Subject: Self-driving disinfection foggers, framework tender

We buy equipment for a group of public hospitals. Night staff now carry hand foggers from room to room, and rooms get missed. We want a self-driving robot that fogs wards, corridors and waiting rooms with water-based disinfectant, mainly dilute hydrogen peroxide. We expect to order 200 a year. The tender ceiling is EUR 9,000 each, and dearer offers are not scored.

It should carry 16 litres and put out up to 3 litres an hour in drops under 10 microns. The fog should leave above 1.2 m, to clear beds and desks, and reach about 2 m around the robot. One charge must give 2.5 hours of work. The robot stands in its own fog all that time and has to survive it.

Our buildings are old. It must climb 5 degree ramps, cross 10 mm door sills and drive at up to 0.8 m/s. It must be no more than 500 mm wide, 600 mm long and 1,550 mm high, turn round within 750 mm, and weigh at most 70 kg empty. It must stop for people and never drive down a stair. A stop button must cut the drive and the fog without relying on software.

The charging docks are a separate lot: 24 V, with two sprung contacts 44 mm apart and 170 mm above the floor, reaching 50 mm out from the dock's face. The tank must drain through a G1/2 valve (ISO 228), which our stores hold.

Our own technicians will maintain the robots with ordinary hand tools. Anything that needs regular cleaning must be reachable in the ward's utility room.

# The design

**A tall, narrow machine on old floors**

I start from the heaviest case: 70 kg empty, 16 litres, and a few litres standing in the fog unit, so 90 kg. On 5 degrees the slope pulls 90 x 9.81 x sin 5 = 77 N, and 2% rolling loss adds 18 N. Starting at 0.3 m/s2 adds 27 N, 122 N in all.

Turning within 750 mm settles the wheel layout. With driven wheels where the rear casters now stand, 165 mm behind the middle, the front corners would sweep a circle of about 870 mm. With the driven wheels in the middle and a caster near each corner, the circle is 637 mm over the bumpers.

The wheels are 165 mm in diameter. Climbing steadily takes 95 x 0.0825 / 2 = 3.9 N m each, and starting on the ramp 5.0 N m. A gearmotor beside each wheel would fill the space that the battery needs. I choose outer-rotor hub motors of 5 N m rated and 12 N m peak. Parking on the ramp needs 3.2 N m a wheel, so each motor gets a spring-applied brake of 4 N m. Two 6003 bearings carry each drum on a fixed, hollow axle, and the motor lead leaves through it.

Four casters and two rigid drive wheels would leave the drive wheels hanging in a dip. So each drive wheel sits on its own milled aluminium arm, which swings 5 degrees each way, or 10 mm at the wheel. The spring gives 67 N at 162 mm from the pivot. At the wheel, 113 mm out, that is 96 N, and 130 N with the 3.5 kg of wheel and arm. At a friction of 0.7 the pair grips with 182 N. Each newton of drive adds 0.28 N to a wheel's load forward, or 0.36 N at full droop, and takes it off backward. So at full droop the pair still grips with about 147 N forward, enough for the 122 N of a start on the ramp, but with only 88 N backward. Stiffer springs would take load off the casters, which keep the body level.

At the upper stop a wheel bears 130 + 10 x 5.1 = 181 N, 57 mm outboard of its arm, and a tyre braked to a slide adds 127 N fore and aft. Together that is 13 N m on two acetal bushes 20 mm apart. With the straight pull, the worse one bears about 700 N, or 7 MPa on 10 x 10 mm. The pivot brackets are the lowest fixed pieces, 19 mm above the floor.

**Liquid low, fog high**

A tank above the fog unit would feed it without a pump. But lifting 16 kg by 400 mm raises the full robot's centre by more than 70 mm, too much for a machine on casters only 200 to 278 mm apart. The tank stands low, and a peristaltic pump of 0.2 L/min, four times what the fog takes, lifts liquid to the unit. The excess returns down a standpipe, whose rim keeps the pool 30 mm above the discs.

Compressed-air nozzles would need a compressor on the battery. A bought six-disc ultrasonic atomiser makes 3 L/h for 150 W. A 92 mm fan blows down behind a baffle and drives the fog up a 90 mm riser into the hollow neck and head. Three nozzles point left, right and rearward, 33 degrees upward, and a fourth outlet opens in the crown. None faces forward, where the plume would hang before the depth camera.

The tank is rotomoulded HDPE, 4 mm thick, and holds about 17.5 litres. Two pockets sit over bearers in a drip tray. Two stainless straps press on it through 12 mm foam squeezed to 8, because a rotomoulding's height scatters. The G1/2 valve ends inside the cabinet, over the tray.

**Living in its own fog**

The hood's seams, drawn open, are welded shut before it is coated. Screen bezel and plinth stand on foam squeezed from 1.5 to 1 mm, and a grommet closes round the riser. A rubber strip laps over the rear skirt's top edge. The base takes its cooling air from below. Most of what is wetted is PP, HDPE, stainless steel, silicone, FKM or EPDM.

**Seeing, stopping and docking**

A lidar looks out of a 29 mm slot between base and cabinet. Two laser rangers meet the floor 0.66 m ahead of the front casters. On a wet floor, at a friction of 0.5, the robot brakes with 130 N, rolling loss included, so it stops from 0.8 m/s in about 0.22 m. Down a wet ramp it takes 0.54 m, which leaves 0.15 s to react: that delay must be worked out, or the speed there lowered. In reverse, two drop sensors look down 63 mm behind the casters' contact. That is only 23 mm until the casters have swung round, so reversing is held to 0.3 m/s and begins at no more than 0.3 m/s2. From 0.3 m/s it still needs 31 mm on a wet floor, and 76 mm backing down a wet ramp, where the slope takes 77 of the 130 N. So two more laser rangers watch for edges behind it. They hang under the upper deck like the front pair, look out of two windows in the rear skirt, just below the rubber strip, and meet the floor 0.62 m behind the casters even before these have swung round.

Both bumpers are normally closed contact strips, wired to the motor driver's own inhibit inputs. The stop button drops a contactor that feeds drives, brakes and atomiser, and its second contact cuts pump and fan, 11 W together. Left to the control board alone, the fan might blow out what fog is left. The brakes then close by their springs. The dock's contacts meet two brass heads above the rear bumper, which stands 40 mm proud of them, so a reach of 50 mm suffices.

**What 200 a year and EUR 9,000 allow**

Moulded outer shells would look softer, but their large tools would be spread over only 200 robots a year. I make the skin of 1.2 mm steel, laser cut, folded and powder coated, which gives the body eight flat sides. Bends get an inside radius of one thickness, and holes have play for the scatter of folds. Under the skin, a 3 mm steel tray carries the running gear, and a welded frame of 20 mm square tube carries the cabinet.

Tank and head are hollow, so rotomoulding suits them. It asks for generous radii, and the ports are cut afterwards in a jig. Fog tub and lid are vacuum formed from PP on one tool with 3 degrees of draft. The nozzles, 600 a year of one shape, justify one small injection mould. The screen bezel is laser sintered. Motors, brakes, atomiser, computer and sensors are bought.

**Putting it together and getting back in**

The tray is built up first: casters, arms, wheels, then the decks on posts and the frame. Battery and electronics drawer slide in from the rear, and come out again once rear skirt and gate are off. All leads between base and cabinet pass one sealed connector. Motor leads have a loop for the suspension.

To clean the discs, a technician takes off the side panels (two screws each), slackens the rubber coupling's two clips, pushes it up the riser, unplugs fan and level probe, and undoes four thumb screws. The lid then comes out sideways, with hood and head in place.

**Against the brief**

- Size: met, 452 x 536 x 1,400 mm of 500 x 600 x 1,550. Turning: met, 637 mm.
- Empty mass: the budget is 55 kg, and the pieces as drawn add up to nearer 59. Met on either figure, to be confirmed on the scales.
- Ramp: met by calculation at 90 kg, for torque, brake and, driving forward, grip on a dry floor. The driver limits every start to 0.3 m/s2: 77 + 18 + 90 x 0.3 = 122 N. On a wet ramp the wheels grip with 151 N forward, but with 114 N backward, and at full droop with only 96 and 66 N. There the start is missed, and backward at full droop even the steady climb of 95 N, wet or dry. So the route planner must take ramps forward, and a gentler start and more grip in wet dips have to be worked out.
- Speed: met, 93 rpm at the wheel, limited in the driver.
- Sills: to be tested. At 0.3 m/s the robot holds 4 J, and lifting the front casters 10 mm takes about 3 J. Backward the need is missed: I count on only 5 mm, so the route planner takes every higher sill forward. Larger rear casters, which the model doesn't have, would raise the whole tray, and how far has to be worked out. Or may the robot cross every sill forward instead?
- Tank: met, 17.5 litres for 16. Outlet height: met, with nozzle mouths centred at 1,353 mm.
- Output and drop size: the atomiser is rated for 3 L/h; both are to be tested at the outlets. The rating has no reserve for fog that settles on the way, so a stronger atomiser may be needed.
- Reach of 2 m: to be tested. The tightest place is the neck's floor, with three 34 mm holes (2,720 mm2, half the riser's area). Ahead, where no nozzle points, the reach isn't shown: a front outlet clear of the camera has to be worked out, or may the robot turn on the spot?
- Running time: met by calculation, also with an aged battery. To last at 80% of its capacity, it must hold at least 2.5 x 272 / 0.8 = 850 Wh; 30 Ah, or 720 Wh, would do only when new. I choose 40 Ah, or 960 Wh: at 80%, 768 Wh / 272 W = 2.8 hours. Its 56 cells of size 21700 and 5 Ah weigh 3.9 of the pack's 5.4 kg. In six staggered rows they take 116 x 228 mm of the case's 131 x 249, and 70 of its 84 mm in height. The 272 W is an estimate, to be measured; the aged battery bears up to 307 W.
- People and stairs: to be tested, above all in reverse. The front bumper's 16 mm can't take up a stop of 0.22 m, nor could any that fits within 600 mm, so a safety-rated scanner, not yet in the model, must come first. Stop button: met, since it cuts drive, atomiser, pump and fan without software.
- G1/2 drain: met, by the threads of boss and valve. Dock contacts: met, 44 mm apart and 170 mm up, but with only 10 mm to stop in, since touching the dock trips the rear bumper. The docking speed must be set below 0.17 m/s.
- Surviving the fog: to be tested. The control board lies bare in a vented base, and needs a protective coating that isn't specified yet.
- Hand tools: met with hex keys, spanners, screwdrivers and pincers; the hub's bearings are pressed in, so a wheel is changed whole. Cleaning: met for filter and discs; the tank can only be rinsed through its 44 mm filler. Even through a wider one, a hand would not reach the front wall, about 350 mm away. So a long, bendable brush comes with the robot, and its reach into the front corners is to be tried.
- Price: not costed, which must be done before we offer. Folded skin, shared forming tool, few moulds and bought units serve it.

The weak spot that I cannot accept in the narrow body is leaning: a sideways push of only about 28 N at head height (319 N on the casters x 0.12 m / 1.35 m) begins to lift the casters of an empty robot. The casters must stand wider, in a body nearer the 500 mm limit, with ballast low down within the 70 kg. Until then steadiness is missed. How far apart the casters can stand, how much ballast fits and what push then topples the robot has to be worked out and tested.

The model that follows has neither the wider stance nor the ballast, and it can't be released before both are settled.

design.py (build123d, millimetres) builds the pieces and their assembly, and ends with product, the parts list, where each made piece names the folder of its shop programs. Its other words: bodies: what moves as one, the first standing still; joins: how the copies of a body hold; joints: a tree, each at 0 in the pose drawn; after: joints that move first; holds_by: the pair that keeps a setting, or hand, or load; stops: copies that meet at the end of a range; rolls: how it runs on the floor; springs: their two ends; cables: drawn only; order: each copy with the way it comes from, and how far; show: about six seconds of the product at work; comes_out: pulls right out; along: threaded on before the wire is fixed; carries: the load of its use; yearly: how many are made in a year; spec: the ratings, loads, sizes and flows of such a product; drives: what moves each axis; tools: tool points with their payload. Part 1 of 5:

FILE: design.py
"""Self-driving disinfectant fogger: differential-drive base, sheet-steel cabinet, ultrasonic fog unit, four-outlet head."""
import math
from functools import cache

from build123d import *


# ---------------------------------------------------------------- skin
WIDTH, CORNER = 420, 80
DEPTH = 470
SKIN, PLATE, CHASSIS, TAB = 1.2, 2, 3, 4  # sheet thicknesses
SEAM = 0.5
SKIRT_Z, SLOT_Z, DECK_Z, PANEL_Z = 80, 224, 253, 292
BUMPER_Z, BUMPER_H, BUMPER_OUT = 100, 26, 16
REAR_BUMPER_OUT, REAR_BUMPER_X = 50, 190  # it gives 40 before anything rigid behind the robot touches
HOOD_FRONT_Z, HOOD_CREASE_Z, HOOD_SIDE_Z, HOOD_Z = 793, 828, 915, 985
HOOD_SLOPE, HOOD_OUT, HOOD_LAP = 30, 2.2, 10
BEZEL_W, BEZEL_H, BEZEL_T, BEZEL_UP = 250, 165, 9, 87
WINDOW_W, WINDOW_H, DISPLAY_W, DISPLAY_H = 202, 132, 214, 142
DISPLAY_T, SCREEN_RUBBER, SCREEN_LIP, CAMERA_LEAD_AT = 5.6, 1, 0.6, (-62, -55)
SEAL_FOAM, SEAL_GAP, BEZEL_SEAL_W = 1.5, 1, 4  # gaskets under bezel and plinth, squeezed by a third
BEZEL_SCREWS = [(sx * x, sy * y) for x, y in ((115, 60), (40, 75)) for sx in (-1, 1) for sy in (-1, 1)]
HOOD_SCREWS = [(x, 80) for x in (-153, 153)]  # on the slope, from its crease
PLINTH_W, PLINTH_D, PLINTH_H, PLINTH_CORNER, PLINTH_R = 212, 250, 32, 25, 12
CAMERA_W, CAMERA_D, CAMERA_H, CAMERA_SCREW_X = 150, 26, 26, 45
FLANGE_W, FLANGE_H, NECK_W, NECK_CORNER, NECK_R, NECK_H = 196, 8, 170, 38, 12, 235
NECK_SCREW, SLEEVE_D = 82, 8
FLARE_H, DRUM_H, HEAD_R0, HEAD_R1, CAP_H, CROWN_D = 41, 78, 128, 133, 24, 40
FLARE_R, FLARE_TOP, FLARE_POWER = 124, 38, 5 / 3  # where the flare meets the rounded edge of the drum, and how it curves
HEAD_EDGE = 6  # the least radius of a rotational mould
NOZZLE_X, NOZZLE_UP, NOZZLE_TILT, NOZZLE_D, NOZZLE_ROOT = 160, 96, 33, 48, 50
NOZZLE_WAYS = (0, 180, 90)  # right, left and rear
WALL = 3  # head and plinth
FLANGE_FLOOR, WELD_GAP = 4, 1.2  # the neck stands on a floor in its flange; the groove round it takes the moulding's 1% and the welding rod
STOP_AT, LAMP_AT = (-157, 150), (157, 150)
SONAR_ZS, TWIN_SONAR_Z, TWIN_SONAR_PITCH = (796, 703), 175, 22
PLINTH_Z = HOOD_Z + SEAL_GAP
NECK_Z = PLINTH_Z + PLINTH_H
HEAD_Z = NECK_Z + FLANGE_FLOOR + NECK_H
CAMERA_Y = -PLINTH_D / 2 + CAMERA_D / 2 + 0.5
SIDE_X, REAR_Y = WIDTH / 2, DEPTH / 2

# ---------------------------------------------------------------- running gear
CASTER_X, CASTER_Y, CASTER_H, CASTER_D, CASTER_W, TRAIL = 100, 177, 74, 50, 36, 20
REAR_CASTER_X, REAR_CASTER_Y, REAR_PLATE_TURN = 139, 165, 45  # as wide as the cut corners allow
CASTER_HOLES = [(x, y) for x in (-24, 24) for y in (-24, 24)]  # 60 mm plate
TRACK, WHEEL_D, TYRE_W = 340, 165, 42
TOP_SPEED = 800  # mm/s, set in the motor driver: a dead stop of the front casters then leaves 0.6 of the energy that would overturn the full robot
# Each arm swings by itself, and the four casters hold the body level. The pivot lies low, so that a newton of traction changes the wheel's load by only 0.28 N
ARM_X, ARM_W, ARM_L, ARM_TILT, SWING = 113, 30, 124, 24, 5
# Along the arm from its pivot, and square to it
PIVOT_R, ARM_UNDER, ARM_TOP, SPRING_L, TAIL_T, SEAT_D, SEAT_DEEP, SPRING_FOOT_Z = 13, 2, 18, 162, 12, 27, 2, -27
SPRING_D, SPRING_WIRE, SPRING_COILS, SPRING_FITTED, SPRING_FREE = 26, 2.5, 12, 70, 97
POST_D, POST_SLOT, PIN_D, BUSH_D, BUSH_FLANGE = 12, (14, 18), 10, 12, 1.5
CLAMP_T, CLAMP_TAP, CLAMP_SCREWS = 8, 10, [(x, y) for x in (-8, 8) for y in (-14, 14)]
BRACKET_W, BRACKET_L, BRACKET_WEB, BRACKET_SCREW_X = 48, 26, 12, 10
DOWEL_D, DOWEL_L, DOWEL_DEEP, DOWEL_X = 4, 12, 8, 19  # two dowels in reamed holes set each wheel's direction
SPRING_FOOT_W, SPRING_FOOT_HEEL, SPRING_FOOT_SCREWS = 36, 92, [(-9, 79), (9, 79)]
GUARD_XS, GUARD_Y, GUARD_Z, GUARD_SCREW = (131.5, 207), 96, 182, (190, 107)  # mudguards
AXLE_Z, FLOOR_Z = WHEEL_D / 2, CASTER_H + CHASSIS
PIVOT_Y, PIVOT_Z = -ARM_L * math.cos(math.radians(ARM_TILT)), AXLE_Z - ARM_L * math.sin(math.radians(ARM_TILT))
BRACKET_GAP = ARM_W + 2 * BUSH_FLANGE + 0.4
CASTERS = [(s * x, y) for x, y in ((CASTER_X, -CASTER_Y), (REAR_CASTER_X, REAR_CASTER_Y)) for s in (-1, 1)]

# Hub wheel: z runs outboard from the middle of the tyre
BEARING_BORE, BEARING_D, BEARING_W = 17, 35, 10  # ball bearing 6003-2RS, clearance C3
BEARING_SEAT, JOURNAL, SHANK = BEARING_D - 0.02, BEARING_BORE - 0.01, BEARING_BORE - 0.04  # N7, for the outer rings turn under the load; g6, to slide; f8
RIM_D, HUB_D, MAGNET_D, STATOR_D, STATOR_BORE = 135, 138, 120, 107, 22
DRUM_IN, DRUM_FLOOR, COVER_IN, MAGNET_SEAT, STATOR_SEAT = -29, 9, -27, 3.5, -6
COVER_T, COVER_PCD, COVER_SCREWS = 4, 128, 6
AXLE_END, AXLE_BORE, AXLE_FLAT = -75, 9, 7
KEY_W, KEY_L, KEY_Z, LEAD_SLOT = 5, 12, 1.5, (7, 16, -17.5)
KEYWAY = (KEY_W - 0.02, KEY_L, KEY_Z)  # P9
ARM_MID, KEY_FLOOR = ARM_X - TRACK / 2, STATOR_BORE / 2 - 3
SADDLE = 0.3 - AXLE_FLAT  # the arm's underside stands above the axle's flat, so that the clamp bears on the axle
SPRING_Z = SADDLE + TAIL_T - SEAT_DEEP
SPRING_TOP = SPRING_Z + SPRING_FITTED
ENCODER_SCREWS = [(32 * math.cos(math.radians(a)), 32 * math.sin(math.radians(a))) for a in (-120, -60)]
STATOR_HUB, STATOR_WEB = 36, (-2, MAGNET_SEAT - 1)
BRAKE_D, BRAKE_L, BRAKE_DISC, BRAKE_HEX, BRAKE_HEX_R = 72, 14.5, (60, 13, 15), 44, 8
BRAKE_ROOM_D, BRAKE_ROOM_Z = 76, 18
BRAKE_SCREWS = [tuple(place.position)[:2] for place in PolarLocations(29, 3, 30)]
BRAKE_LEAD_AT = (17, 23)

# ---------------------------------------------------------------- base, inside
BASE_POST_X, POST_Y, BASE_POST_D = 172, 125, 20
BASE_POSTS = [(sx * BASE_POST_X, sy * POST_Y) for sy in (-1, 1) for sx in (-1, 1)]
SPACER_HEX, SPACER_PILOT, SPACER_STUD, SPACER_TAP = 18, 12, 16, 15
TRAY_TOP, SKIRT_SCREW_Z, DECK_SCREW_Z, SKIRT_SCREW_YS = 104, 92, 211, (40, 130)
BUMPER_LEADS = [(90, s * REAR_Y, BUMPER_Z + BUMPER_H / 2) for s in (-1, 1)]
BATTERY, GUIDE_PAD_T, END_PAD_T = (131, 249, 84), 3, 6
CRADLE_X, CRADLE_Y, CRADLE_Z, CRADLE_FOOT = 72, 131, 167, 90
EAR_X, EAR_ZS, GATE_SCREW_X, GATE_SILL, GATE_TOP, GATE_Y = 92, (104, 128), 84, 171, 192, CRADLE_Y - PLATE
CRADLE_SCREWS = [(x, y) for x in (-81, 81) for y in (-70, 70)]
DRAWER_W, DRAWER_PINS, DRAWER_PIN_D, DRAWER_SCREWS = 140, [(-36, -117), (36, -117)], 6, [(-62, 184), (62, 184)]
# Every lead that leaves the drawer is plugged at its rear face: the board's through a window, the computer's at a row of couplers
DRAWER_TOP, PLUG_WINDOW_W, COUPLER_Z, COUPLER_L, COUPLER_DEEP, KEYSTONE = 219, 109, 206, 30, 8, (19.3, 14.8)  # keystone cut-outs, lying on their sides
COUPLERS = {"speaker": -48, "antenna": -24, "camera": 0, "display": 24, "lidar": 48}
COMPUTER_SOCKETS = {"speaker": -39, "computer": -26, "antenna": -13, "camera": 0, "usb": 13, "display": 26, "lidar": 39}
BOARD_W, BOARD_D, BOARD_T, BOARD_Y, STANDOFF_H = 120, 110, 1.6, 71, 8
BOARD_HOLES = [(x, y) for x in (-55, 55) for y in (-50, 34)]
BOARD_Z = CRADLE_Z + STANDOFF_H
SOCKETS = {"supply": (-50, 47), "trunk": (-27, 47), "skirt": (1, 47), "chassis": (32, 47), **{name: (COMPUTER_SOCKETS[name], -47) for name in ("computer", "usb")}}
COMPUTER_Y, COMPUTER_SCREWS = -68, [(x, y) for x in (-54, 54) for y in (-35, 35)]
COMPUTER_Z, DRIVER_Y = BOARD_Z, GATE_Y + STANDOFF_H
DRIVER_Z, DRIVER_SCREWS = 122, [(x, y) for x in (-54, 54) for y in (-24, 24)]
FUSES_AT, CONTACTOR_AT, UNIT_SCREW_X, SWITCHGEAR_Z = (-126, 122), (126, 122), 27, CASTER_H + 12
LIDAR_Y, LIDAR_Z, LIDAR_D, MAST_Y = -180, 203, 72, -220
LIDAR_SCREWS = [(x, y) for x in (-20, 20) for y in (-20, 20)]
MAST_SCREWS = [(x, -203) for x in (-51, 51)]
RANGER_X, RANGER_Y, RANGER_DIP, RANGER_SPLAY = 100, -221, 22, 8
REAR_RANGER_X, REAR_RANGER_SPLAY = 45, 12  # clear of the bulkhead connector, and splayed to the wheels' tracks
RANGER, RANGER_DOWN, RANGER_SCREW_X, RANGER_SHEET, RANGER_LEAD_AT = (32, 8, 8), 10, 12, 1.5, (104, 170)
DROPS = [(-104, 208), (104, 208)]
SWITCH_Z, SWITCH_EAR, CUP_D, CUP_DEEP, CUP_WALL = 160, 62, 46, 14, 2  # the isolator lies sunk in the left rear corner, and stays when the skirt comes off
CONTACT_Z, CONTACT_X, BLOCK_SCREW_X, BLOCK_T = 170, 22, 44, 10  # the dock's sprung contacts reach them over the rear bumper
DRIP_STRIP_ZS, DRIP_STRIP_T = (243, 273), 1.5
REAR_SENSOR_Z, REAR_SONAR_X = 203, 55
HARNESS_AT, HARNESS_HOLE, BULKHEAD_L, BULKHEAD_H = (-112, 205), 36, 16, 62

# ---------------------------------------------------------------- cabinet, inside
TUBE, TUBE_R, POST_WALL, RAIL_WALL, VENT_D = 20, 2.5, 1.5, 2, 3.5
FRAME_X = SIDE_X - SKIN - TAB - TUBE / 2
FRAME_Z, FRAME_TOP, SHELF_Z = DECK_Z + PLATE, HOOD_Z - SKIN, 720
POST_L, CROSS_L, SIDE_L = FRAME_TOP - FRAME_Z - TAB, 2 * FRAME_X - TUBE, 2 * POST_Y - TUBE
TAB_ZS, TAB_H, TAB_HOLE = (330, 605, 880), 20, 17
HOOK_W, HOOK_Y, HOOK_SLANT = 10, 107, 30
DOOR_W, DOOR_Z0, DOOR_Z1, DOOR_LAP = 170, 340, 895, 10
DECK_LAP, SILL_SCREW_X = 11, 114
HINGE_X, HINGE_OUT, HINGE_ZS, HINGE_HOLE_Z, LEAF_XS = -100, 6, (405, 810), 12, (-15, 28)
LOCK_AT, SPEAKER_Z, SPEAKER_PITCH, ANTENNA_AT = (62, 610), 855, 42, (-60, 185)
DRIP, DRIP_RIM, DRIP_BAY = (304, 350, 24), 6, (-62, 104, 225)  # the bay lies under filler and valve: its sides and its end
BEARER, BEARER_WALL, BEARER_L, BEARER_Y, POCKET_DEEP = 50, 4, 230, 80, 10
DRIP_FLANGE, TRAY_STOP_OUT, TRAY_STOP_GAP, TRAY_STOP_HOLES = (DRIP[0] + 2 * DRIP_RIM, DRIP[1] + 2 * DRIP_RIM), 18, 0.3, [(0, -22), (0, 22)]
TANK, TANK_RADII, TANK_WALL = (284, 330, 206), (20, 10, 6), 4  # holds 17.5 litres; radii of the upright corners, the edges and the hollows
NOSE_W, NOSE_Y, NOSE_H, SUMP_X, SUMP_W, SUMP_Y, SUMP_DEEP = 96, 231, 35, 75, 56, 120, 30
STRAP_X, STRAP_W, STRAP_Y, STRAP_SCREW_X, GROOVE_DEEP = 164, 22, 90, 180, 5
STRAP_PAD_X, STRAP_FOAM, STRAP_GAP = 105, 12, 8  # the pads still press when the tank is 2.5 off its height
FILLER_AT, FILLER_D, SUCTION_AT, TANK_PROBE_AT, DRAIN_UP = (0, 185), 50, (SUMP_X, 135), (-110, 132), -2
TUB, TUB_FLANGE, FORM_WALL, FORM_DRAFT, FORM_R, TUB_SHEET = (320, 170, 90), (364, 214), 3, 3, 8, 5.5
LID_SCREWS = [(x, y) for x in (-172, 172) for y in (-45, 45)]
ATOMISER_AT, ATOMISER_HOLES, BOSS_H = (25, 18), [(x, y) for x in (-86.4, 86.4) for y in (-29, 29)], 12
OVERFLOW_AT, FEED_AT, POOL_PROBE_AT, ATOMISER_LEAD_AT = (106, -44), (134, 48), (70, -52), (136, -16)
FAN_X, FAN_PITCH, BAFFLE_X, BAFFLE_H, POOL = -100, 82.5, -49.5, 80, 30  # 92 mm fan frame
FAN_SCREWS = [(FAN_X + sx * FAN_PITCH / 2, sy * FAN_PITCH / 2) for sx in (-1, 1) for sy in (-1, 1)]
FAN_H, GUARD_H, FILTER_H = 25, 6, 10
RISER_D, RISER_HOLE, FOG_PORT, SPIGOT_HOLE, SPIGOT_H, COUPLING_LAP = 90, 98, 82, 88, 24, 16
SHELF_REAR_Y, SHELF_NOTCH, BOOSTER_AT, JUNCTION_AT, PUMP_AT = 190, (66, 170), (-123, 153), (3, 148), (119, 163)
BOOSTER_SCREW_X, JUNCTION_SCREW_X, PUMP_SCREW_X, PUMP_PORT_X = 48, 58, 36, 15
BEARER_Z = FRAME_Z + FORM_WALL + BEARER / 2
TANK_Z = BEARER_Z + BEARER / 2 - POCKET_DEEP
TANK_TOP = TANK_Z + TANK[2]
TUB_Z = SHELF_Z + PLATE + FORM_WALL  # face of the tub's flange
LID_FOAM, LID_GAP, LID_SEAL_W, FAN_FOAM, FAN_GAP, LIMITER_HOLE = 3, 2, 6, 1.5, 1, 7.5  # foam gaskets, squeezed by a third
LID_Z = TUB_Z + LID_GAP
POOL_FLOOR, LID_TOP = TUB_Z - TUB[2] + FORM_WALL, LID_Z + TUB[2]
STANDPIPE_Z, STANDPIPE_TOP = POOL_FLOOR - 33, POOL_FLOOR + BOSS_H + 27.5 + POOL
LID_LIFT = 48  # clears the pool probe, once the coupling is pushed up the riser
RISER_Z = LID_TOP + SPIGOT_H + LID_LIFT + 2
SMALL_HOLE, LARGE_HOLE, SENSOR_HOLE = 16, 30, 14.5  # top-hat grommets for 12 and 25 mm hose; M14 sensors
PROBE_PLUG, PROBE_HEAD_H, PROBE_STEM, FLOAT_D, FLOAT_H, FLOAT_RISE = 25, 18, 8, 24, 18, 12  # a float passes the grommet that holds its probe
PROBES = {"Tank": (*TANK_PROBE_AT, TANK_TOP + 2.5, 200), "Pool": (*POOL_PROBE_AT, LID_TOP + 2.5, 136)}  # underside of the head, and length
CLINCH = {4: (5.4, 7.9, 2), 5: (6.4, 8.7, 2), 6: (8.7, 11, 4)}  # self-clinching nuts: shank, body and height
RIVET_NUT_D, RIVET_NUT_HEAD, RIVET_NUT_L = 7, 9, 12  # countersunk, M5
CLEAR = {3: 3.4, 4: 4.5, 5: 5.5, 6: 6.6, 8: 9}
SKIN_HOLE = 5.5  # for M4: takes up the scatter of folds and welds
PILOT_HOLE, KEY_LUG = 22.5, (12.7, 3)  # 22 mm pilot devices, IEC 60947-5-1
UP, DOWN, LEFT, RIGHT, FRONT, BACK = (0, 0, 1), (0, 0, -1), (-1, 0, 0), (1, 0, 0), (0, -1, 0), (0, 1, 0)
ON_BASE = (Align.CENTER, Align.CENTER, Align.MIN)


# ---------------------------------------------------------------- shared features
def octagon(w, d, corner, inset=0.0):
    """Corners of a rectangle with cut corners, anticlockwise from the front left."""
    x, y, c = w / 2 - inset, d / 2 - inset, corner - inset * (2 - math.sqrt(2))
    return [(c - x, -y), (x - c, -y), (x, c - y), (x, y - c), (x - c, y), (c - x, y), (-x, y - c), (-x, c - y)]


def outline(inset=0.0):
    return octagon(WIDTH, DEPTH, CORNER, inset)


def seat(point, way=UP, across=None):
    """A place whose z points the given way."""
    return Location(Plane(origin=point, z_dir=way, x_dir=across or ((0, 0, 1) if abs(way[2]) < 0.5 else (1, 0, 0))))


def level(points, z, way=UP):
    return [seat((x, y, z), way) for x, y in points]


def about(centre, offsets):
    return [(centre[0] + x, centre[1] + y) for x, y in offsets]


def pair(centre, x):
    return about(centre, [(-x, 0), (x, 0)])


def holes(places, d, depth=5):
    with Locations(*places):
        Hole(d / 2, depth)


def block(x, y, z, mode=Mode.ADD):
    """A box between three pairs of limits."""
    with Locations((sum(x) / 2, sum(y) / 2, sum(z) / 2)):
        Box(abs(x[1] - x[0]), abs(y[1] - y[0]), abs(z[1] - z[0]), mode=mode)


def disc(d, z0, z1, at=((0, 0),), mode=Mode.ADD):
    with Locations(*[(x, y, (z0 + z1) / 2) for x, y in at]):
        Cylinder(d / 2, abs(z1 - z0), mode=mode)


def spun(profile, mode=Mode.ADD):
    """Revolves a closed list of (diameter, z) about z."""
    with BuildSketch(Plane.XZ) as section:
        Polygon(*[(d / 2, z) for d, z in profile], align=None)
    revolve(section.sketch, Axis.Z, mode=mode)


def turned(profile):
    with BuildPart() as part:
        spun(profile)
    return part.part


def ring(outer, inner, z0, z1):
    with BuildPart() as part:
        spun([(inner, z0), (outer, z0), (outer, z1), (inner, z1)])
    return part.part


def window(plane, w, h, r, at=((0, 0),), depth=5):
    with BuildSketch(plane) as opening:
        with Locations(*at):
            RectangleRounded(w, h, r)
    extrude(opening.sketch, depth, both=True, mode=Mode.SUBTRACT)


def keyed_hole(place):
    """For a pilot device, whose lug sits in the notch."""
    with BuildSketch(Plane(place)) as opening:
        Circle(PILOT_HOLE / 2)
        Rectangle(KEY_LUG[0] + 0.4, KEY_LUG[1] + 0.4, align=(Align.MIN, Align.CENTER))
    extrude(opening.sketch, 3, both=True, mode=Mode.SUBTRACT)


def vents(plane, length, at):
    with BuildSketch(plane) as slots:
        with Locations(*at):
            SlotOverall(length, 4)
    extrude(slots.sketch, 3, both=True, mode=Mode.SUBTRACT)


def pad(plane, w, h, r, amount):
    with BuildSketch(plane) as face:
        RectangleRounded(w, h, r)
    extrude(face.sketch, amount)


def walls(path, z0, z1):
    """Upright faces along a path."""
    return [[(*a, z0), (*b, z0), (*b, z1), (*a, z1)] for a, b in zip(path, path[1:])]


def folded(faces, t, gap=0.15):
    """Sheet metal behind the given faces. The first is the base, anticlockwise seen from outside; each other face is bent
    from the first one that it meets, with an inside radius of one thickness, and its other shared edges are open seams."""
    faces = [[Vector(p) for p in face] for face in faces]
    sides = lambda face: list(zip(face, face[1:] + face[:1]))
    same = lambda e, f: (e[0] - f[0]).length + (e[1] - f[1]).length < 1e-4
    parent = {}
    for i in range(1, len(faces)):
        parent[i], flipped = next((j, same(e, f)) for j in range(i) for e in sides(faces[i]) for f in sides(faces[j]) if same(e, f) or same(e, f[::-1]))
        if flipped:
            faces[i].reverse()
    normals = [sum((a.cross(b) for a, b in sides(face)), Vector()).normalized() for face in faces]
    solids, roots = [], {}
    for i, face in enumerate(faces):
        n, lines = normals[i], []
        for a, b in sides(face):
            along, back = (b - a).normalized(), 0
            j = next((j for j, other in enumerate(faces) if any(same((b, a), f) for f in sides(other))), None)
            bend = j is not None and (parent.get(i) == j or parent.get(j) == i)
            if j is not None:
                half, convex = math.tan(math.radians(n.get_angle(normals[j])) / 2), n.cross(normals[j]).dot(along) > 0
                back = t * half * (convex + bend) + (0 if bend else gap)
            lines.append((a + n.cross(along) * back, along, j if bend else None))
        corners = [p + u * ((q - p).cross(v).dot(n) / u.cross(v).dot(n)) for (p, u, _), (q, v, _) in zip(lines[-1:] + lines, lines)]
        solids.append(Solid.extrude(Face(Wire.make_polygon(corners)), -n * t))
        roots.update({(i, line[2]): edge for line, edge in zip(lines, sides(corners)) if line[2] is not None})
    for i, j in parent.items():
        (a, b), n, turn = roots[j, i], normals[j], normals[j].cross(normals[i]).normalized()
        along = (b - a).normalized()
        start, end = sorted((p - a).dot(along) for p in roots[i, j])
        start, end = start if start > 1e-4 else 0, end if end < (b - a).length - 1e-4 else (b - a).length
        a, b = a + along * start, a + along * end
        centre = a - n * 2 * t if turn.dot(along) > 0 else a + n * t
        solids.append(Solid.revolve(Face(Wire.make_polygon([a, b, b - n * t, a - n * t])), n.get_angle(normals[i]), Axis(centre, turn)))
    return solids[0].fuse(*solids[1:]).clean()


def pan(inset, z, rim_z, t):
    """An eight-sided plate with a flange on every side."""
    rim = outline(inset)
    floor = [(x, y, z) for x, y in rim]
    return folded([floor[::-1] if rim_z > z else floor, *walls(rim + rim[:1], z, rim_z)], t)


def side_seats(ys, z):
    return [seat((s * SIDE_X, y, z), (s, 0, 0)) for s in (-1, 1) for y in ys]


def rear_seats(points, out=0.0):
    return [seat((x, REAR_Y + out, z), BACK) for x, z in points]


def skirt_seats(side):
    """Screws of the front (-1) or rear (1) skirt into the chassis tray."""
    return side_seats([side * y for y in SKIRT_SCREW_YS], SKIRT_SCREW_Z) + rear_seats(pair((0, SKIRT_SCREW_Z), 95)) * (side > 0)


def deck_seats(sides):
    return side_seats([side * SKIRT_SCREW_YS[0] for side in sides], DECK_SCREW_Z)


def panel_seats(ys):
    return [place for z in TAB_ZS for place in side_seats(ys, z)]


REAR = Plane(origin=(0, REAR_Y, 0), x_dir=RIGHT, z_dir=FRONT)  # sketch x and y are x and z
SLOPE = Plane(origin=(0, -REAR_Y - HOOD_OUT, HOOD_CREASE_Z), x_dir=RIGHT, z_dir=(0, -math.cos(math.radians(HOOD_SLOPE)), math.sin(math.radians(HOOD_SLOPE))))
SCREEN = Plane(SLOPE.location * Pos(0, BEZEL_UP))
SONARS = [seat((s * (SIDE_X - CORNER / 2), CORNER / 2 - REAR_Y, z), (s, -1, 0)) for z in SONAR_ZS for s in (-1, 1)]
REAR_SONARS, (DOCK_RECEIVER,) = rear_seats(pair((0, REAR_SENSOR_Z), REAR_SONAR_X)), rear_seats([(0, REAR_SENSOR_Z)])
HOOD_SEATS = [SLOPE.location * Pos(at) for at in HOOD_SCREWS]
SILL_SEATS = rear_seats(pair((0, PANEL_Z + DECK_LAP), SILL_SCREW_X))
NECK_SCREWS = [(x, y) for x in (-NECK_SCREW, NECK_SCREW) for y in (-NECK_SCREW, NECK_SCREW)]
SHELF_SCREWS = [(x, y) for x in (-NECK_SCREW, NECK_SCREW) for y in (-POST_Y, POST_Y)]
STRAP_SCREWS = [(x, y) for x in (-STRAP_SCREW_X, STRAP_SCREW_X) for y in (-STRAP_Y, STRAP_Y)]
TRAY_STOPS = [Rot(0, 0, -90 * k) * Pos(DRIP_FLANGE[k % 2] / 2 + TRAY_STOP_OUT, 0, FRAME_Z) for k in range(3)]  # at the rear the deck's flange is the stop
TRAY_STOP_SCREWS = [tuple((stop * Pos(hole)).position)[:2] for stop in TRAY_STOPS for hole in TRAY_STOP_HOLES]
CASTER_PLATES = [Location((x, y, 0), (0, 0, REAR_PLATE_TURN * (y > 0))) for x, y in CASTERS]
CASTER_SCREWS = [tuple((plate * Pos(hole)).position)[:2] for plate in CASTER_PLATES for hole in CASTER_HOLES]
SWITCHGEAR_SCREWS = pair(FUSES_AT, UNIT_SCREW_X) + pair(CONTACTOR_AT, UNIT_SCREW_X)
REAR_CORNER = (CORNER / 2 - SIDE_X, REAR_Y - CORNER / 2)
SWITCH_CUP = seat((*REAR_CORNER, SWITCH_Z), (-1, 1, 0)) * Pos(0, 0, -SKIN)
SWITCH = SWITCH_CUP * Pos(0, 0, -CUP_DEEP)
STOP, LAMP, ANTENNA = level([STOP_AT, LAMP_AT, ANTENNA_AT], HOOD_Z)
SPEAKER = seat((*REAR_CORNER, SPEAKER_Z), (-1, 1, 0), (1, 1, 0))
SPEAKER_SCREWS = [(sx * SPEAKER_PITCH / 2, sy * SPEAKER_PITCH / 2) for sx in (-1, 1) for sy in (-1, 1)]
SPEAKER_SEATS = [SPEAKER * Pos(at) for at in SPEAKER_SCREWS]
ARM = Pos(0, PIVOT_Y, PIVOT_Z) * Rot(ARM_TILT, 0, 0)  # y runs from the pivot through the axle
BRACKET_SCREWS = [p for s in (-1, 1) for p in pair((s * ARM_X, PIVOT_Y), BRACKET_SCREW_X)]
DOWELS = [p for s in (-1, 1) for p in pair((s * ARM_X, PIVOT_Y), DOWEL_X)]
FOOT_SCREWS = [p for s in (-1, 1) for p in about((s * ARM_X, 0), SPRING_FOOT_SCREWS)]
GUARD_SCREWS = [(sx * GUARD_SCREW[0], sy * GUARD_SCREW[1]) for sx in (-1, 1) for sy in (-1, 1)]
GATE_SEATS = [seat((x, GATE_Y, sum(EAR_ZS) / 2), BACK) for x in (-GATE_SCREW_X, GATE_SCREW_X)]
DRAWER_SEATS = [seat((x, GATE_Y, z), BACK) for x, z in DRAWER_SCREWS]
TWIN_SONAR_SCREWS = [seat((x, MAST_Y + PLATE, TWIN_SONAR_Z), BACK) for x in (-25, 25)]
RANGER_SEAT = Rot(RANGER_DIP, 0, 0) * Pos(0, 0, -RANGER_DOWN) * Rot(90, 0, 0)  # on its bracket; z is the beam
DRIVER_SEATS = [seat((x, DRIVER_Y, DRIVER_Z + z), BACK) for x, z in DRIVER_SCREWS]
UNIT_SCREWS = pair(BOOSTER_AT, BOOSTER_SCREW_X) + pair(JUNCTION_AT, JUNCTION_SCREW_X) + pair(PUMP_AT, PUMP_SCREW_X)
PUMP_PORTS = pair(PUMP_AT, PUMP_PORT_X)
DRAIN_Z = TANK_Z + DRAIN_UP


def drain_notch(shift):
    """A hose is pushed through it onto the drain valve, which ends inside, over the drip tray; open upward (1) or downward (-1)"""
    window(REAR, 24, 64, 11.5, [(SUMP_X, DRAIN_Z + shift * 20)], 4)


def leaf_screws(x):
    return [(HINGE_X + x, z + dz) for z in HINGE_ZS for dz in (-HINGE_HOLE_Z, HINGE_HOLE_Z)]


# ---------------------------------------------------------------- base
WELL_REAR_Y = 65
DOWEL_PRESS, DOWEL_SLIP = DOWEL_D - 0.02, DOWEL_D + 0.02


def make_chassis_tray():
    with BuildPart() as tray:
        add(pan(SKIN, CASTER_H, SWITCH_Z + SWITCH_EAR / 2, CHASSIS))
        with BuildSketch(Plane.XY.offset(BUMPER_Z + BUMPER_H + 2)):  # the tall flanges at both ends back the bumpers, and an ear carries the switch cup
            Rectangle(WIDTH, DEPTH)
            with Locations(REAR_CORNER):
                Rectangle(SWITCH_EAR, 20, rotation=45, mode=Mode.SUBTRACT)
        extrude(amount=SLOT_Z, mode=Mode.SUBTRACT)
        holes([SWITCH_CUP], CUP_D + 0.3)
        seam = outline(SKIN + CHASSIS)[2][1]
        block((-WIDTH, WIDTH), (seam, -seam), (TRAY_TOP, SLOT_Z), Mode.SUBTRACT)
        block((-CRADLE_X, CRADLE_X), (REAR_Y - 10, DEPTH), (0, SLOT_Z), Mode.SUBTRACT)  # the battery slides out here
        with BuildSketch(Plane.XY.offset(CASTER_H)) as wells:  # wheel and arm openings
            out, hub, arm, lead, tyre, nose = TRACK / 2 + 23.5, TRACK / 2 - 39, ARM_X - 20, ARM_X - 45, AXLE_Z + 10, PIVOT_Y + 32
            Polygon((hub, -tyre), (out, -tyre), (out, tyre), (hub, tyre), (hub, WELL_REAR_Y), (arm, WELL_REAR_Y), (arm, 16), (lead, 16), (lead, -16),
                    (arm, -16), (arm, nose), (hub, nose), align=None)
            fillet(wells.vertices(), 2)
            mirror(about=Plane.YZ)
        extrude(amount=CHASSIS, mode=Mode.SUBTRACT)
        holes(level(CASTER_SCREWS, FLOOR_Z), CLINCH[6][0])
        holes(level(BRACKET_SCREWS + FOOT_SCREWS, FLOOR_Z), CLEAR[6])
        holes(level(DOWELS, FLOOR_Z), DOWEL_SLIP)
        holes(level(BASE_POSTS, FLOOR_Z), CLEAR[8])
        holes(level(CRADLE_SCREWS + MAST_SCREWS, FLOOR_Z), CLINCH[5][0])
        holes(level(GUARD_SCREWS, FLOOR_Z) + skirt_seats(-1) + skirt_seats(1), CLINCH[4][0])
        holes(level(SWITCHGEAR_SCREWS, FLOOR_Z), M4_STANDOFF)
        holes(level(DROPS, FLOOR_Z), 18.5)
        holes([seat(at, FRONT) for at in BUMPER_LEADS], 12)
        vents(Plane.XY.offset(CASTER_H + CHASSIS / 2), 50, [(x, y) for x in (-30, 30) for y in (145, 157, 169)])  # air for the motor driver, from below
    return tray.part


def make_mudguard():
    """Over the right wheel, and turned round over the left; the skirt closes its outer side"""
    (x0, x1), y, low, toe = GUARD_XS, GUARD_Y, FLOOR_Z + SKIN, GUARD_SCREW[1] + 8
    roof = [(x0, -y, GUARD_Z), (x1, -y, GUARD_Z), (x1, y, GUARD_Z), (x0, y, GUARD_Z)]
    feet = [[(x0, s * y, low), (x1, s * y, low), (x1, s * toe, low), (x0, s * toe, low)] for s in (-1, 1)]
    with BuildPart() as guard:
        add(folded([roof, *walls([(x1, -y), (x0, -y), (x0, y), (x1, y)], low, GUARD_Z), *feet], SKIN))
        block((0, GUARD_SCREW[0] - 10), (-WIDTH, WIDTH), (FLOOR_Z, low + SKIN), Mode.SUBTRACT)
        block((GUARD_SCREW[0] + 12, WIDTH), (-WIDTH, WIDTH), (FLOOR_Z, TRAY_TOP + 2), Mode.SUBTRACT)
        window(Plane(origin=(x0, 0, AXLE_Z - 20), x_dir=BACK, z_dir=RIGHT), 62, 116, 30)  # the hub swings here
        holes(level(GUARD_SCREWS[2:], FLOOR_Z), SKIN_HOLE)
    return guard.part


def make_front_skirt():
    rim = outline()
    with BuildPart() as skirt:
        faces = walls([(-SIDE_X, -SEAM / 2), rim[7], *rim[:3], (SIDE_X, -SEAM / 2)], SKIRT_Z, SLOT_Z)
        add(folded([faces[k] for k in (2, 1, 3, 0, 4)], SKIN))
        holes([seat((s * TWIN_SONAR_PITCH / 2, -REAR_Y, TWIN_SONAR_Z), FRONT) for s in (-1, 1)], 18)
        holes([seat(BUMPER_LEADS[0], FRONT)], 12)
        holes(skirt_seats(-1) + deck_seats([-1]), SKIN_HOLE)
    return skirt.part


def make_rear_skirt():
    """Closes the lidar slot behind the scan, where the harness climbs"""
    rim = outline()
    with BuildPart() as skirt:
        faces = walls([(SIDE_X, SEAM / 2), *rim[3:7], (-SIDE_X, SEAM / 2)], SKIRT_Z, DECK_Z - SEAM)
        add(folded([faces[k] for k in (2, 1, 3, 0, 4)], SKIN))
        block((-WIDTH, WIDTH), (0, POST_Y + 10), (SLOT_Z, DECK_Z), Mode.SUBTRACT)
        holes(skirt_seats(1) + deck_seats([1]), SKIN_HOLE)
        holes(rear_seats(pair((0, CONTACT_Z), BLOCK_SCREW_X)), CLEAR[4])
        holes([SWITCH_CUP], CUP_D - CUP_WALL)
        window(REAR, 2 * CONTACT_X + 22, 22, 4, [(0, CONTACT_Z)])
        holes([*REAR_SONARS, DOCK_RECEIVER], SENSOR_HOLE)
        window(REAR, 22, 10, 4, pair((0, 237), REAR_RANGER_X + 3))  # the rear rangers look out here, below the drip strip
        holes([seat(BUMPER_LEADS[1], BACK)], 12)
    return skirt.part


CUP_BACK = -CUP_DEEP - CUP_WALL
CUP = [(CUP_D - 0.6, 0), (CUP_D, -0.3), (CUP_D, -CHASSIS), (CUP_D + 3, -CHASSIS), (CUP_D + 3, -5), (CUP_D, -5), (CUP_D, CUP_BACK)]
CUP_BORE = [(CUP_D - 2 * CUP_WALL + 1, 0), (CUP_D - 2 * CUP_WALL, -0.5), (CUP_D - 2 * CUP_WALL, -CUP_DEEP), (PILOT_HOLE, -CUP_DEEP), (PILOT_HOLE, CUP_BACK)]
CUP_NOTCH = (KEY_LUG[0] - 4, 11, KEY_LUG[1] + 0.4)  # middle, length and width


def make_switch_cup():
    """Welded into the chassis tray's ear from inside; the isolator's lug sits in the notch in its floor"""
    x, length, width = CUP_NOTCH
    with BuildPart() as cup:
        spun(CUP + CUP_BORE[::-1])
        with BuildSketch(Plane.XY.offset(CUP_BACK)):
            with Locations((x, 0)):
                SlotOverall(length, width)
        extrude(amount=CUP_WALL, mode=Mode.SUBTRACT)
    return cup.part


def make_drip_strip():
    """Stuck to the upper deck's flange, it laps over the rear skirt and sheds what runs down the back"""
    (low, top), t, y = DRIP_STRIP_ZS, DRIP_STRIP_T, POST_Y + 10
    back = [(0, low), (0, DECK_Z), (-SKIN, DECK_Z + 5), (-SKIN, top)]
    with BuildPart() as strip:
        with BuildLine() as path:
            FilletPolyline((SIDE_X, y), *outline()[3:7], (-SIDE_X, y), radius=2 * SKIN)
        with BuildSketch(Plane(origin=(SIDE_X, y, 0), x_dir=RIGHT, z_dir=FRONT)):
            Polygon(*[(x + t, z) for x, z in back], *back[::-1], align=None)
        sweep(path=path.line)
    return strip.part


def make_lidar_deck():
    with BuildPart() as deck:
        add(pan(SKIN, SLOT_Z, SLOT_Z - 22, PLATE))
        block((-CRADLE_X, CRADLE_X), (REAR_Y - 7, DEPTH), (0, DECK_Z), Mode.SUBTRACT)  # the electronics drawer slides out here
        holes(level([(0, LIDAR_Y)], SLOT_Z), LIDAR_D + 6)
        holes(level([RANGER_LEAD_AT], SLOT_Z), SMALL_HOLE)
        holes(level(BASE_POSTS, SLOT_Z), CLEAR[8])
        holes(level([HARNESS_AT], SLOT_Z), HARNESS_HOLE)
        holes(deck_seats([-1, 1]), CLINCH[4][0])
    return deck.part


def make_upper_deck():
    with BuildPart() as deck:
        add(pan(SKIN, DECK_Z, PANEL_Z + 2 * DECK_LAP, PLATE))
        with BuildSketch(Plane.XY.offset(PANEL_Z + DECK_LAP)):  # two ears stay for the rear panel
            Rectangle(WIDTH, DEPTH)
            with Locations(*pair((0, REAR_Y), SILL_SCREW_X)):
                Rectangle(20, 20, mode=Mode.SUBTRACT)
        extrude(amount=DECK_LAP, mode=Mode.SUBTRACT)
        holes(SILL_SEATS, CLINCH[4][0])
        holes(level(BASE_POSTS, DECK_Z), SPACER_PILOT + 0.5)
        holes(level([HARNESS_AT], DECK_Z), HARNESS_HOLE + 0.5)
        holes(level(STRAP_SCREWS + TRAY_STOP_SCREWS, DECK_Z), CLINCH[5][0])
        drain_notch(1)
    return deck.part


def make_ranger_bracket():
    """Hangs under the upper deck; its flange leans forward"""
    x, tip = RANGER[0] / 2 + 2, (Rot(RANGER_DIP, 0, 0) * Pos(0, 0, -RANGER_DOWN - RANGER[1] / 2 - 1)).position
    with BuildPart() as bracket:
        add(folded([[(-x, 0, 0), (x, 0, 0), (x, 30, 0), (-x, 30, 0)], [(-x, 0, 0), (x, 0, 0), (x, tip.Y, tip.Z), (-x, tip.Y, tip.Z)]], RANGER_SHEET))
        holes([RANGER_SEAT * Pos(at) for at in pair((0, 0), RANGER_SCREW_X)], 3, 2)
    return bracket.part


def tapped_post(d, length, thread, deep):
    """A round post with a blind tapped hole in each end."""
    with BuildPart() as post:
        Cylinder(d / 2, length, align=ON_BASE)
        chamfer(post.edges().filter_by(GeomType.CIRCLE), 0.5)
        core = tap_drill(thread)
        for z, way in ((0, 1), (length, -1)):
            spun([(0, z), (thread, z), (thread, z + way * deep), (core, z + way * deep), (core, z + way * (deep + 4)), (0, z + way * (deep + 4 + 0.3 * core))], Mode.SUBTRACT)
    return post.part


def tap_drill(d):
    return {3: 2.5, 4: 3.3, 5: 4.2, 6: 5, 8: 6.8}[d]


BASE_POST = (BASE_POST_D, SLOT_Z - PLATE - FLOOR_Z, 8, 16)
SPRING_POST = (POST_D, SPRING_TOP - SPRING_FOOT_Z, 6, 13)


def make_base_post():
    return tapped_post(*BASE_POST)


SPACER_H = DECK_Z - SLOT_Z
SPACER_FOOT = [(6.4, -SPACER_STUD), (8, 0.8 - SPACER_STUD), (8, -2.5), (6.4, -2.5), (6.4, 0)]  # M8, with its relief
SPACER_HEAD = [(SPACER_PILOT - 1, SPACER_H + PLATE - 0.3), (SPACER_PILOT, SPACER_H + PLATE - 0.8), (SPACER_PILOT, SPACER_H)]


def make_deck_spacer():
    """Its stud clamps the lidar deck to a base post, and its pilot places the upper deck."""
    top, core = SPACER_HEAD[0][1], tap_drill(8)
    with BuildPart() as spacer:
        hexagon(SPACER_HEX, 0, SPACER_H)
        spun([(0, -SPACER_STUD), *SPACER_FOOT, (0, 0)])
        spun([(0, top), *SPACER_HEAD, (0, SPACER_H)])
        spun([(0, top), (8, top), (8, top - SPACER_TAP), (core, top - SPACER_TAP), (core, top - SPACER_TAP - 4), (0, top - SPACER_TAP - 4 - 0.3 * core)], Mode.SUBTRACT)
    return spacer.part


M4_STANDOFF = 7.1


def make_battery_cradle():
    """A tunnel, open to the rear, with two ears for the gate; the electronics drawer slides on its top"""
    x, front, rear, top, low = CRADLE_X, -CRADLE_Y, GATE_Y - PLATE, CRADLE_Z, FLOOR_Z + PLATE
    lid = [(-x, front), (x, front), (x, rear), (-x, rear)]
    legs = [face for s in (-1, 1) for face in walls([(s * x, front), (s * x, rear), (s * EAR_X, rear)], low, top)]
    end = walls([(-x, front), (x, front)], low, top)
    feet = [[(s * u, v, low) for u, v in ((x, front), (CRADLE_FOOT, front), (CRADLE_FOOT, rear), (x, rear))] for s in (-1, 1)]
    with BuildPart() as cradle:
        add(folded([[(*p, top) for p in lid], *legs, *end, *feet], PLATE))
        for z in ((0, EAR_ZS[0]), (EAR_ZS[1], top)):
            block((-WIDTH, WIDTH), (rear - PLATE, DEPTH), z, Mode.SUBTRACT)
        for y, z in (((-20, 20), (FLOOR_Z, FLOOR_Z + 12)), ((82, DEPTH), (EAR_ZS[1], top - 12))):  # room for the leads of motors and battery
            for s in (-1, 1):
                block((s * (x - PLATE), s * EAR_X), y, z, Mode.SUBTRACT)
        holes(level(CRADLE_SCREWS, FLOOR_Z), CLEAR[5])
        holes(GATE_SEATS, CLINCH[5][0], PLATE)
        holes(level(DRAWER_PINS, top), CLINCH[4][0])
    return cradle.part


def make_battery_gate():
    """Drawn up to the cradle's ears, it clamps the battery; it carries the motor driver, and its horns hold the drawer"""
    with BuildPart() as gate:
        with BuildSketch(Plane.XZ.offset(-GATE_Y)) as plate:
            with Locations((0, FLOOR_Z + 3)):
                Rectangle(DRAWER_W, GATE_TOP - FLOOR_Z - 3, align=(Align.CENTER, Align.MIN))
            with Locations((0, GATE_SILL)):
                Rectangle(PLUG_WINDOW_W, GATE_TOP, align=(Align.CENTER, Align.MIN), mode=Mode.SUBTRACT)
            with Locations((0, sum(EAR_ZS) / 2)):
                Rectangle(2 * EAR_X, EAR_ZS[1] - EAR_ZS[0])
            fillet(plate.vertices(), 4)
        extrude(amount=-CHASSIS)
        holes(GATE_SEATS, CLEAR[6])
        holes(DRAWER_SEATS, SKIN_HOLE)
        holes(DRIVER_SEATS, M4_STANDOFF, STANDOFF_H + 1)
    return gate.part


def make_electronics_drawer():
    """Its slots run under two shoulder screws, and its flange, which carries the couplers, is screwed to the gate"""
    x, front = DRAWER_W / 2, 2 * PLATE - CRADLE_Y
    with BuildPart() as drawer:
        add(folded([[(-x, front, CRADLE_Z), (-x, GATE_Y, CRADLE_Z), (x, GATE_Y, CRADLE_Z), (x, front, CRADLE_Z)], *walls([(-x, GATE_Y), (x, GATE_Y)], CRADLE_Z, DRAWER_TOP)], PLATE))
        block((-PLUG_WINDOW_W / 2, PLUG_WINDOW_W / 2), (GATE_Y - 10, DEPTH), (0, GATE_TOP), Mode.SUBTRACT)
        with Locations(*[(u, GATE_Y, COUPLER_Z) for u in COUPLERS.values()]):
            Box(KEYSTONE[0], 3 * PLATE, KEYSTONE[1], mode=Mode.SUBTRACT)
        with BuildSketch(Plane.XY.offset(CRADLE_Z)):
            with Locations(*[(pin, front) for pin, _ in DRAWER_PINS]):
                SlotCenterToCenter(2 * (DRAWER_PINS[0][1] - front + 2), DRAWER_PIN_D + 0.4, rotation=90)
                Rectangle(DRAWER_PIN_D + 3, DRAWER_PIN_D + 3, rotation=45)
        extrude(amount=PLATE, mode=Mode.SUBTRACT)
        holes(level(about((0, BOARD_Y), BOARD_HOLES), CRADLE_Z), 4.2)  # clinch standoffs M3
        holes(level(about((0, COMPUTER_Y), COMPUTER_SCREWS), CRADLE_Z), M4_STANDOFF)  # clinch standoffs M4
        holes(DRAWER_SEATS, CLINCH[4][0])
    return drawer.part


def make_battery_pad():
    with BuildPart() as foam:  # a guide, 1 clear above the battery and 1.5 beside it, so that it slides with 30 N
        pad(Plane.XY, 20, 200, 5, GUIDE_PAD_T)
    return foam.part


def make_battery_end_pad():
    with BuildPart() as foam:  # the gate's screws squeeze it to 4.5
        pad(Plane.XY, 120, 24, 5, END_PAD_T)
    return foam.part


def make_sensor_mast():
    """Carries the twin sonar on its upright and the lidar on its top"""
    foot, top, y = 60, 38, MAST_Y
    with BuildPart() as mast:
        add(folded([[(-foot, y, FLOOR_Z), (foot, y, FLOOR_Z), (foot, y, FLOOR_Z + 20), (top, y, FLOOR_Z + 70), (top, y, LIDAR_Z), (-top, y, LIDAR_Z), (-top, y, FLOOR_Z + 70),
             (-foot, y, FLOOR_Z + 20)],
                    [(-foot, y, FLOOR_Z), (foot, y, FLOOR_Z), (foot, y + 28, FLOOR_Z), (-foot, y + 28, FLOOR_Z)],
                    [(-top, y, LIDAR_Z), (top, y, LIDAR_Z), (top, LIDAR_Y + 32, LIDAR_Z), (-top, LIDAR_Y + 32, LIDAR_Z)]], PLATE))
        holes(level(MAST_SCREWS, FLOOR_Z), CLEAR[5])
        holes(level(about((0, LIDAR_Y), LIDAR_SCREWS), LIDAR_Z) + TWIN_SONAR_SCREWS, CLEAR[3])
        holes([seat((0, LIDAR_Y, LIDAR_Z)), seat((0, y, TWIN_SONAR_Z), BACK)], 16)
    return mast.part


BLOCK, CONTACT_HEX, CONTACT_HEAD = (2 * BLOCK_SCREW_X + 16, 30, 5), 18, 4
CHANNEL_W = CONTACT_HEX + 0.2

def make_contact_block():
    """Two channels hold the contacts' heads flush, and against turning"""
    with BuildPart() as insulator:
        pad(Plane.XY, *BLOCK, BLOCK_T)
        with Locations(*level(pair((0, 0), CONTACT_X), BLOCK_T)):
            Box(CHANNEL_W, 2 * BLOCK[1], 2 * CONTACT_HEAD, mode=Mode.SUBTRACT)
        holes(level(pair((0, 0), CONTACT_X), 0), CLEAR[6], BLOCK_T)
        holes(level(pair((0, 0), BLOCK_SCREW_X), 0), 4, BLOCK_T)
    return insulator.part


CONTACT = [(4.8, -22), (6, -21.4), (6, -2), (4.6, -2), (4.6, 0)]  # M6, with its relief
# Behind the block: a washer and a nut hold the contact; a second nut clamps the lug and a wave washer to the first, metal on metal
WASHER_T, NUT_H, LUG_T, WAVE_T, LUG_L = 1.6, 5.2, 0.8, 0.5, 18
LUG_Z = WASHER_T + NUT_H


def make_charge_contact():
    """z = 0 is the underside of its head"""
    with BuildPart() as contact:
        hexagon(CONTACT_HEX, 0, CONTACT_HEAD)
        spun([(0, CONTACT[0][1]), *CONTACT, (0, 0)])
    return contact.part


SOCKET_PEGS, PEG_D, PEG_Y = {"supply": (0,), "trunk": (-11.35, 11.35), "skirt": (-2.35, 2.35), "chassis": (-14.35, 14.35)}, 3, 3.65  # Micro-Fit 3.0: 2, 20, 8 and 24 ways


def make_control_board():
    with BuildPart() as board:
        Box(BOARD_W, BOARD_D, BOARD_T, align=ON_BASE)
        holes(level(BOARD_HOLES, 0), 3.2)
        for name, xs in SOCKET_PEGS.items():
            holes(level(about(SOCKETS[name], [(x, PEG_Y) for x in xs]), 0), PEG_D)
    return board.part


# ---------------------------------------------------------------- suspension
BRACKET_TOP = CASTER_H - PIVOT_Z


def bracket_outline():
    """The fork from the front, with a lead-in for the arm."""
    x, gap, low, roof = BRACKET_W / 2, BRACKET_GAP / 2, -PIVOT_R, BRACKET_TOP - BRACKET_WEB
    half = [(gap, roof), (gap, low + 1), (gap + 1, low), (x, low), (x, BRACKET_TOP)]
    with BuildSketch() as fork:
        Polygon(*half, *[(-u, v) for u, v in half[::-1]], align=None)
        fillet(fork.vertices().group_by(Axis.Y)[-2], 6.5)
    return fork.sketch


def make_pivot_bracket():
    """A milled fork, dowelled and screwed under the chassis tray; about the pivot's axis, which runs along x."""
    with BuildPart() as bracket:
        extrude(Plane.XZ * bracket_outline(), BRACKET_L / 2, both=True)
        holes([seat((0, 0, 0), RIGHT)], PIN_D, BRACKET_W)
        holes(level(pair((0, 0), BRACKET_SCREW_X), BRACKET_TOP), 6, BRACKET_WEB + 2)
        holes(level(pair((0, 0), DOWEL_X), BRACKET_TOP), DOWEL_PRESS, DOWEL_DEEP)
    return bracket.part


def arm_outline():
    """The arm from the side, with the axle on x: boss, waist, a saddle that opens downward, so that the wheel drops out, and the spring's tail."""
    r, tail, end = PIVOT_R, SADDLE + TAIL_T, SPRING_L + 18
    with BuildSketch() as side:
        with BuildLine():
            Polyline((0, -r), (8, -r), (18, ARM_UNDER), (ARM_L - 44, ARM_UNDER), (ARM_L - 30, SADDLE), (end, SADDLE), (end, tail), (ARM_L + 21, tail), (ARM_L + 12, ARM_TOP), (30, ARM_TOP), (0, r))
            ThreePointArc((0, r), (-r, 0), (0, -r))
        make_face()
        fillet([v for v in side.vertices() if 1 < v.X < end - 1], 7)
        fillet([v for v in side.vertices() if v.X > end - 1], 2)
        with Locations((ARM_L, SHANK / 2 - 20)):
            SlotOverall(40, SHANK + 0.08, rotation=90, mode=Mode.SUBTRACT)
    return side.sketch


def make_suspension_arm():
    top = SADDLE + TAIL_T
    with BuildPart() as arm:
        extrude(Plane.YZ * arm_outline(), ARM_W / 2, both=True)
        holes([seat((0, 0, 0), RIGHT)], BUSH_D, ARM_W)
        holes([seat((0, SPRING_L, top))], SEAT_D, SEAT_DEEP)
        with BuildSketch(Plane.XY.offset(top)):
            with Locations((0, SPRING_L)):
                SlotOverall(POST_SLOT[1], POST_SLOT[0], rotation=90)
        extrude(amount=-TAIL_T, mode=Mode.SUBTRACT)
        holes(level(about((0, ARM_L), CLAMP_SCREWS), SADDLE), 5, CLAMP_TAP)
        holes(level(about((0, ARM_L), CLAMP_SCREWS), SADDLE), tap_drill(5), CLAMP_TAP + 2)
    return arm.part


def make_spring_foot():
    """Lies on the tray behind the arm's opening; its tongue is bent down parallel to the arm, and carries the spring post."""
    x, z, post = SPRING_FOOT_W / 2, FLOOR_Z + TAB, ARM * Pos(0, SPRING_L, SPRING_FOOT_Z)
    tip = (post * Pos(0, -DROOP_PAD[0] / 2, 0)).position
    bend = tip.Y + (z - tip.Z) / math.tan(math.radians(ARM_TILT))
    with BuildPart() as foot:
        add(folded([[(-x, bend, z), (x, bend, z), (x, SPRING_FOOT_HEEL, z), (-x, SPRING_FOOT_HEEL, z)], [(-x, bend, z), (x, bend, z), (x, tip.Y, tip.Z), (-x, tip.Y, tip.Z)]], TAB))
        holes([post, *level(SPRING_FOOT_SCREWS, z)], CLEAR[6])
    return foot.part


def make_axle_clamp():
    with BuildPart() as clamp:
        pad(Plane.XY, ARM_W - 0.6, 44, 4, CLAMP_T)
        holes(level(CLAMP_SCREWS, 0), CLEAR[5], CLAMP_T)
    return clamp.part


PIN_GRIP = BRACKET_W + 0.2
PIN = [(13, -2.5), (14, -2), (14, 0), (PIN_D - 0.04, 0), (PIN_D - 0.04, PIN_GRIP + 3), (PIN_D - 1.6, PIN_GRIP + 4)]
PIN_GROOVE = (8, PIN_GRIP, 1.1)  # for an E-clip DIN 6799 8


def make_pivot_pin():
    d, z, w = PIN_GROOVE
    with BuildPart() as pin:
        spun([(0, PIN[0][1]), *PIN, (0, PIN[-1][1])])
        spun([(d, z), (PIN_D, z), (PIN_D, z + w), (d, z + w)], Mode.SUBTRACT)
    return pin.part


def make_spring_post():
    return tapped_post(*SPRING_POST)


SPRING_CAP = [(19, -3), (20, -2.5), (20, 0), (29, 0), (29, 3.5), (28, 4)]
SPRING_CAP_BORE = [(CLEAR[6], 4), (CLEAR[6], 0), (POST_D + 0.1, 0), (POST_D + 0.1, -2.6), (POST_D + 0.9, -3)]


def make_spring_cap():
    with BuildPart() as cap:
        spun(SPRING_CAP + SPRING_CAP_BORE)
    return cap.part


def make_suspension_spring():
    return ring(SPRING_D, SPRING_D - 2 * SPRING_WIRE, 0, SPRING_FITTED)


DROOP_PAD = (26, POST_D - 0.4, 0, 5)


def make_droop_pad():
    return ring(*DROOP_PAD)


BUMP_SLEEVE = (19, POST_D - 0.4, -52, 0)


def make_bump_sleeve():
    return ring(*BUMP_SLEEVE)


# ---------------------------------------------------------------- hub wheel
OUTER_BEARING, INNER_BEARING = DRUM_FLOOR, COVER_IN - BEARING_W
AXLE_TIP = OUTER_BEARING + BEARING_W
STATOR_FIT, OUTER_SHOULDER = STATOR_BORE - 0.04, OUTER_BEARING - 0.3  # room for retaining compound; the cover's screws can't load the bearings
JOURNALS = [(INNER_BEARING - 2, COVER_IN), (OUTER_SHOULDER, AXLE_TIP)]
AXLE = [(SHANK - 1.6, AXLE_END), (SHANK, AXLE_END + 1), (SHANK, INNER_BEARING - 2), (JOURNAL, INNER_BEARING - 1), (JOURNAL, COVER_IN), (STATOR_FIT, COVER_IN),
        (STATOR_FIT, STATOR_SEAT - 3), (26, STATOR_SEAT - 3), (26, STATOR_SEAT), (STATOR_FIT, STATOR_SEAT), (STATOR_FIT, OUTER_SHOULDER - 0.5),
        (STATOR_FIT - 1, OUTER_SHOULDER), (JOURNAL, OUTER_SHOULDER), (JOURNAL, AXLE_TIP - 0.6), (SHANK - 1, AXLE_TIP)]
AXLE_BORE_END = LEAD_SLOT[2] + 6


def make_wheel_axle():
    with BuildPart() as axle:
        spun([(AXLE_BORE, AXLE_END), *AXLE, (0, AXLE_TIP), (0, AXLE_BORE_END + 0.3 * AXLE_BORE), (AXLE_BORE, AXLE_BORE_END)])
        block((-10, 10), (AXLE_FLAT, 10), (ARM_MID - ARM_W / 2, ARM_MID + ARM_W / 2), Mode.SUBTRACT)
        for (w, length, z), floor in ((LEAD_SLOT, 1), (KEYWAY, KEY_FLOOR)):
            with BuildSketch(Plane(origin=(0, floor, z), x_dir=UP, z_dir=BACK)):
                SlotOverall(length, w)
            extrude(amount=15, mode=Mode.SUBTRACT)
    return axle.part


DRUM = [(HUB_D - 1, DRUM_IN), (HUB_D, DRUM_IN + 0.5), (HUB_D, -TYRE_W / 2), (RIM_D, -TYRE_W / 2), (RIM_D, TYRE_W / 2 - 1), (RIM_D - 2, TYRE_W / 2)]
DRUM_BORE = [(MAGNET_D + 1, DRUM_IN), (MAGNET_D, DRUM_IN + 0.5), (MAGNET_D, MAGNET_SEAT), (MAGNET_D - 4, MAGNET_SEAT), (MAGNET_D - 4, DRUM_FLOOR),
             (BEARING_D + 1, DRUM_FLOOR), (BEARING_SEAT, DRUM_FLOOR + 0.5), (BEARING_SEAT, AXLE_TIP), (30, AXLE_TIP), (30, TYRE_W / 2)]
COVER_HOLES = [(COVER_PCD / 2 * math.cos(a), COVER_PCD / 2 * math.sin(a)) for a in (2 * math.pi * k / COVER_SCREWS for k in range(COVER_SCREWS))]
COVER_TAP = 7.5


def brake_hexagon(play=0.0):
    with BuildSketch() as section:
        RegularPolygon(BRAKE_HEX / 2 + play, 6, major_radius=False)
        fillet(section.vertices(), BRAKE_HEX_R + play)
    return section.sketch


def make_wheel_drum():
    boss = Plane.XY.offset(DRUM_FLOOR) * brake_hexagon()
    with BuildPart() as room:
        disc(BRAKE_ROOM_D, DRUM_FLOOR, BRAKE_ROOM_Z)
        extrude(boss, BRAKE_ROOM_Z - DRUM_FLOOR, mode=Mode.SUBTRACT)
    with BuildPart() as drum:
        spun(DRUM + DRUM_BORE[::-1])
        add(room.part, mode=Mode.SUBTRACT)
        holes(level(COVER_HOLES, DRUM_IN), 4, COVER_TAP)
        holes(level(COVER_HOLES, DRUM_IN), 3.3, COVER_TAP + 2)
    return drum.part
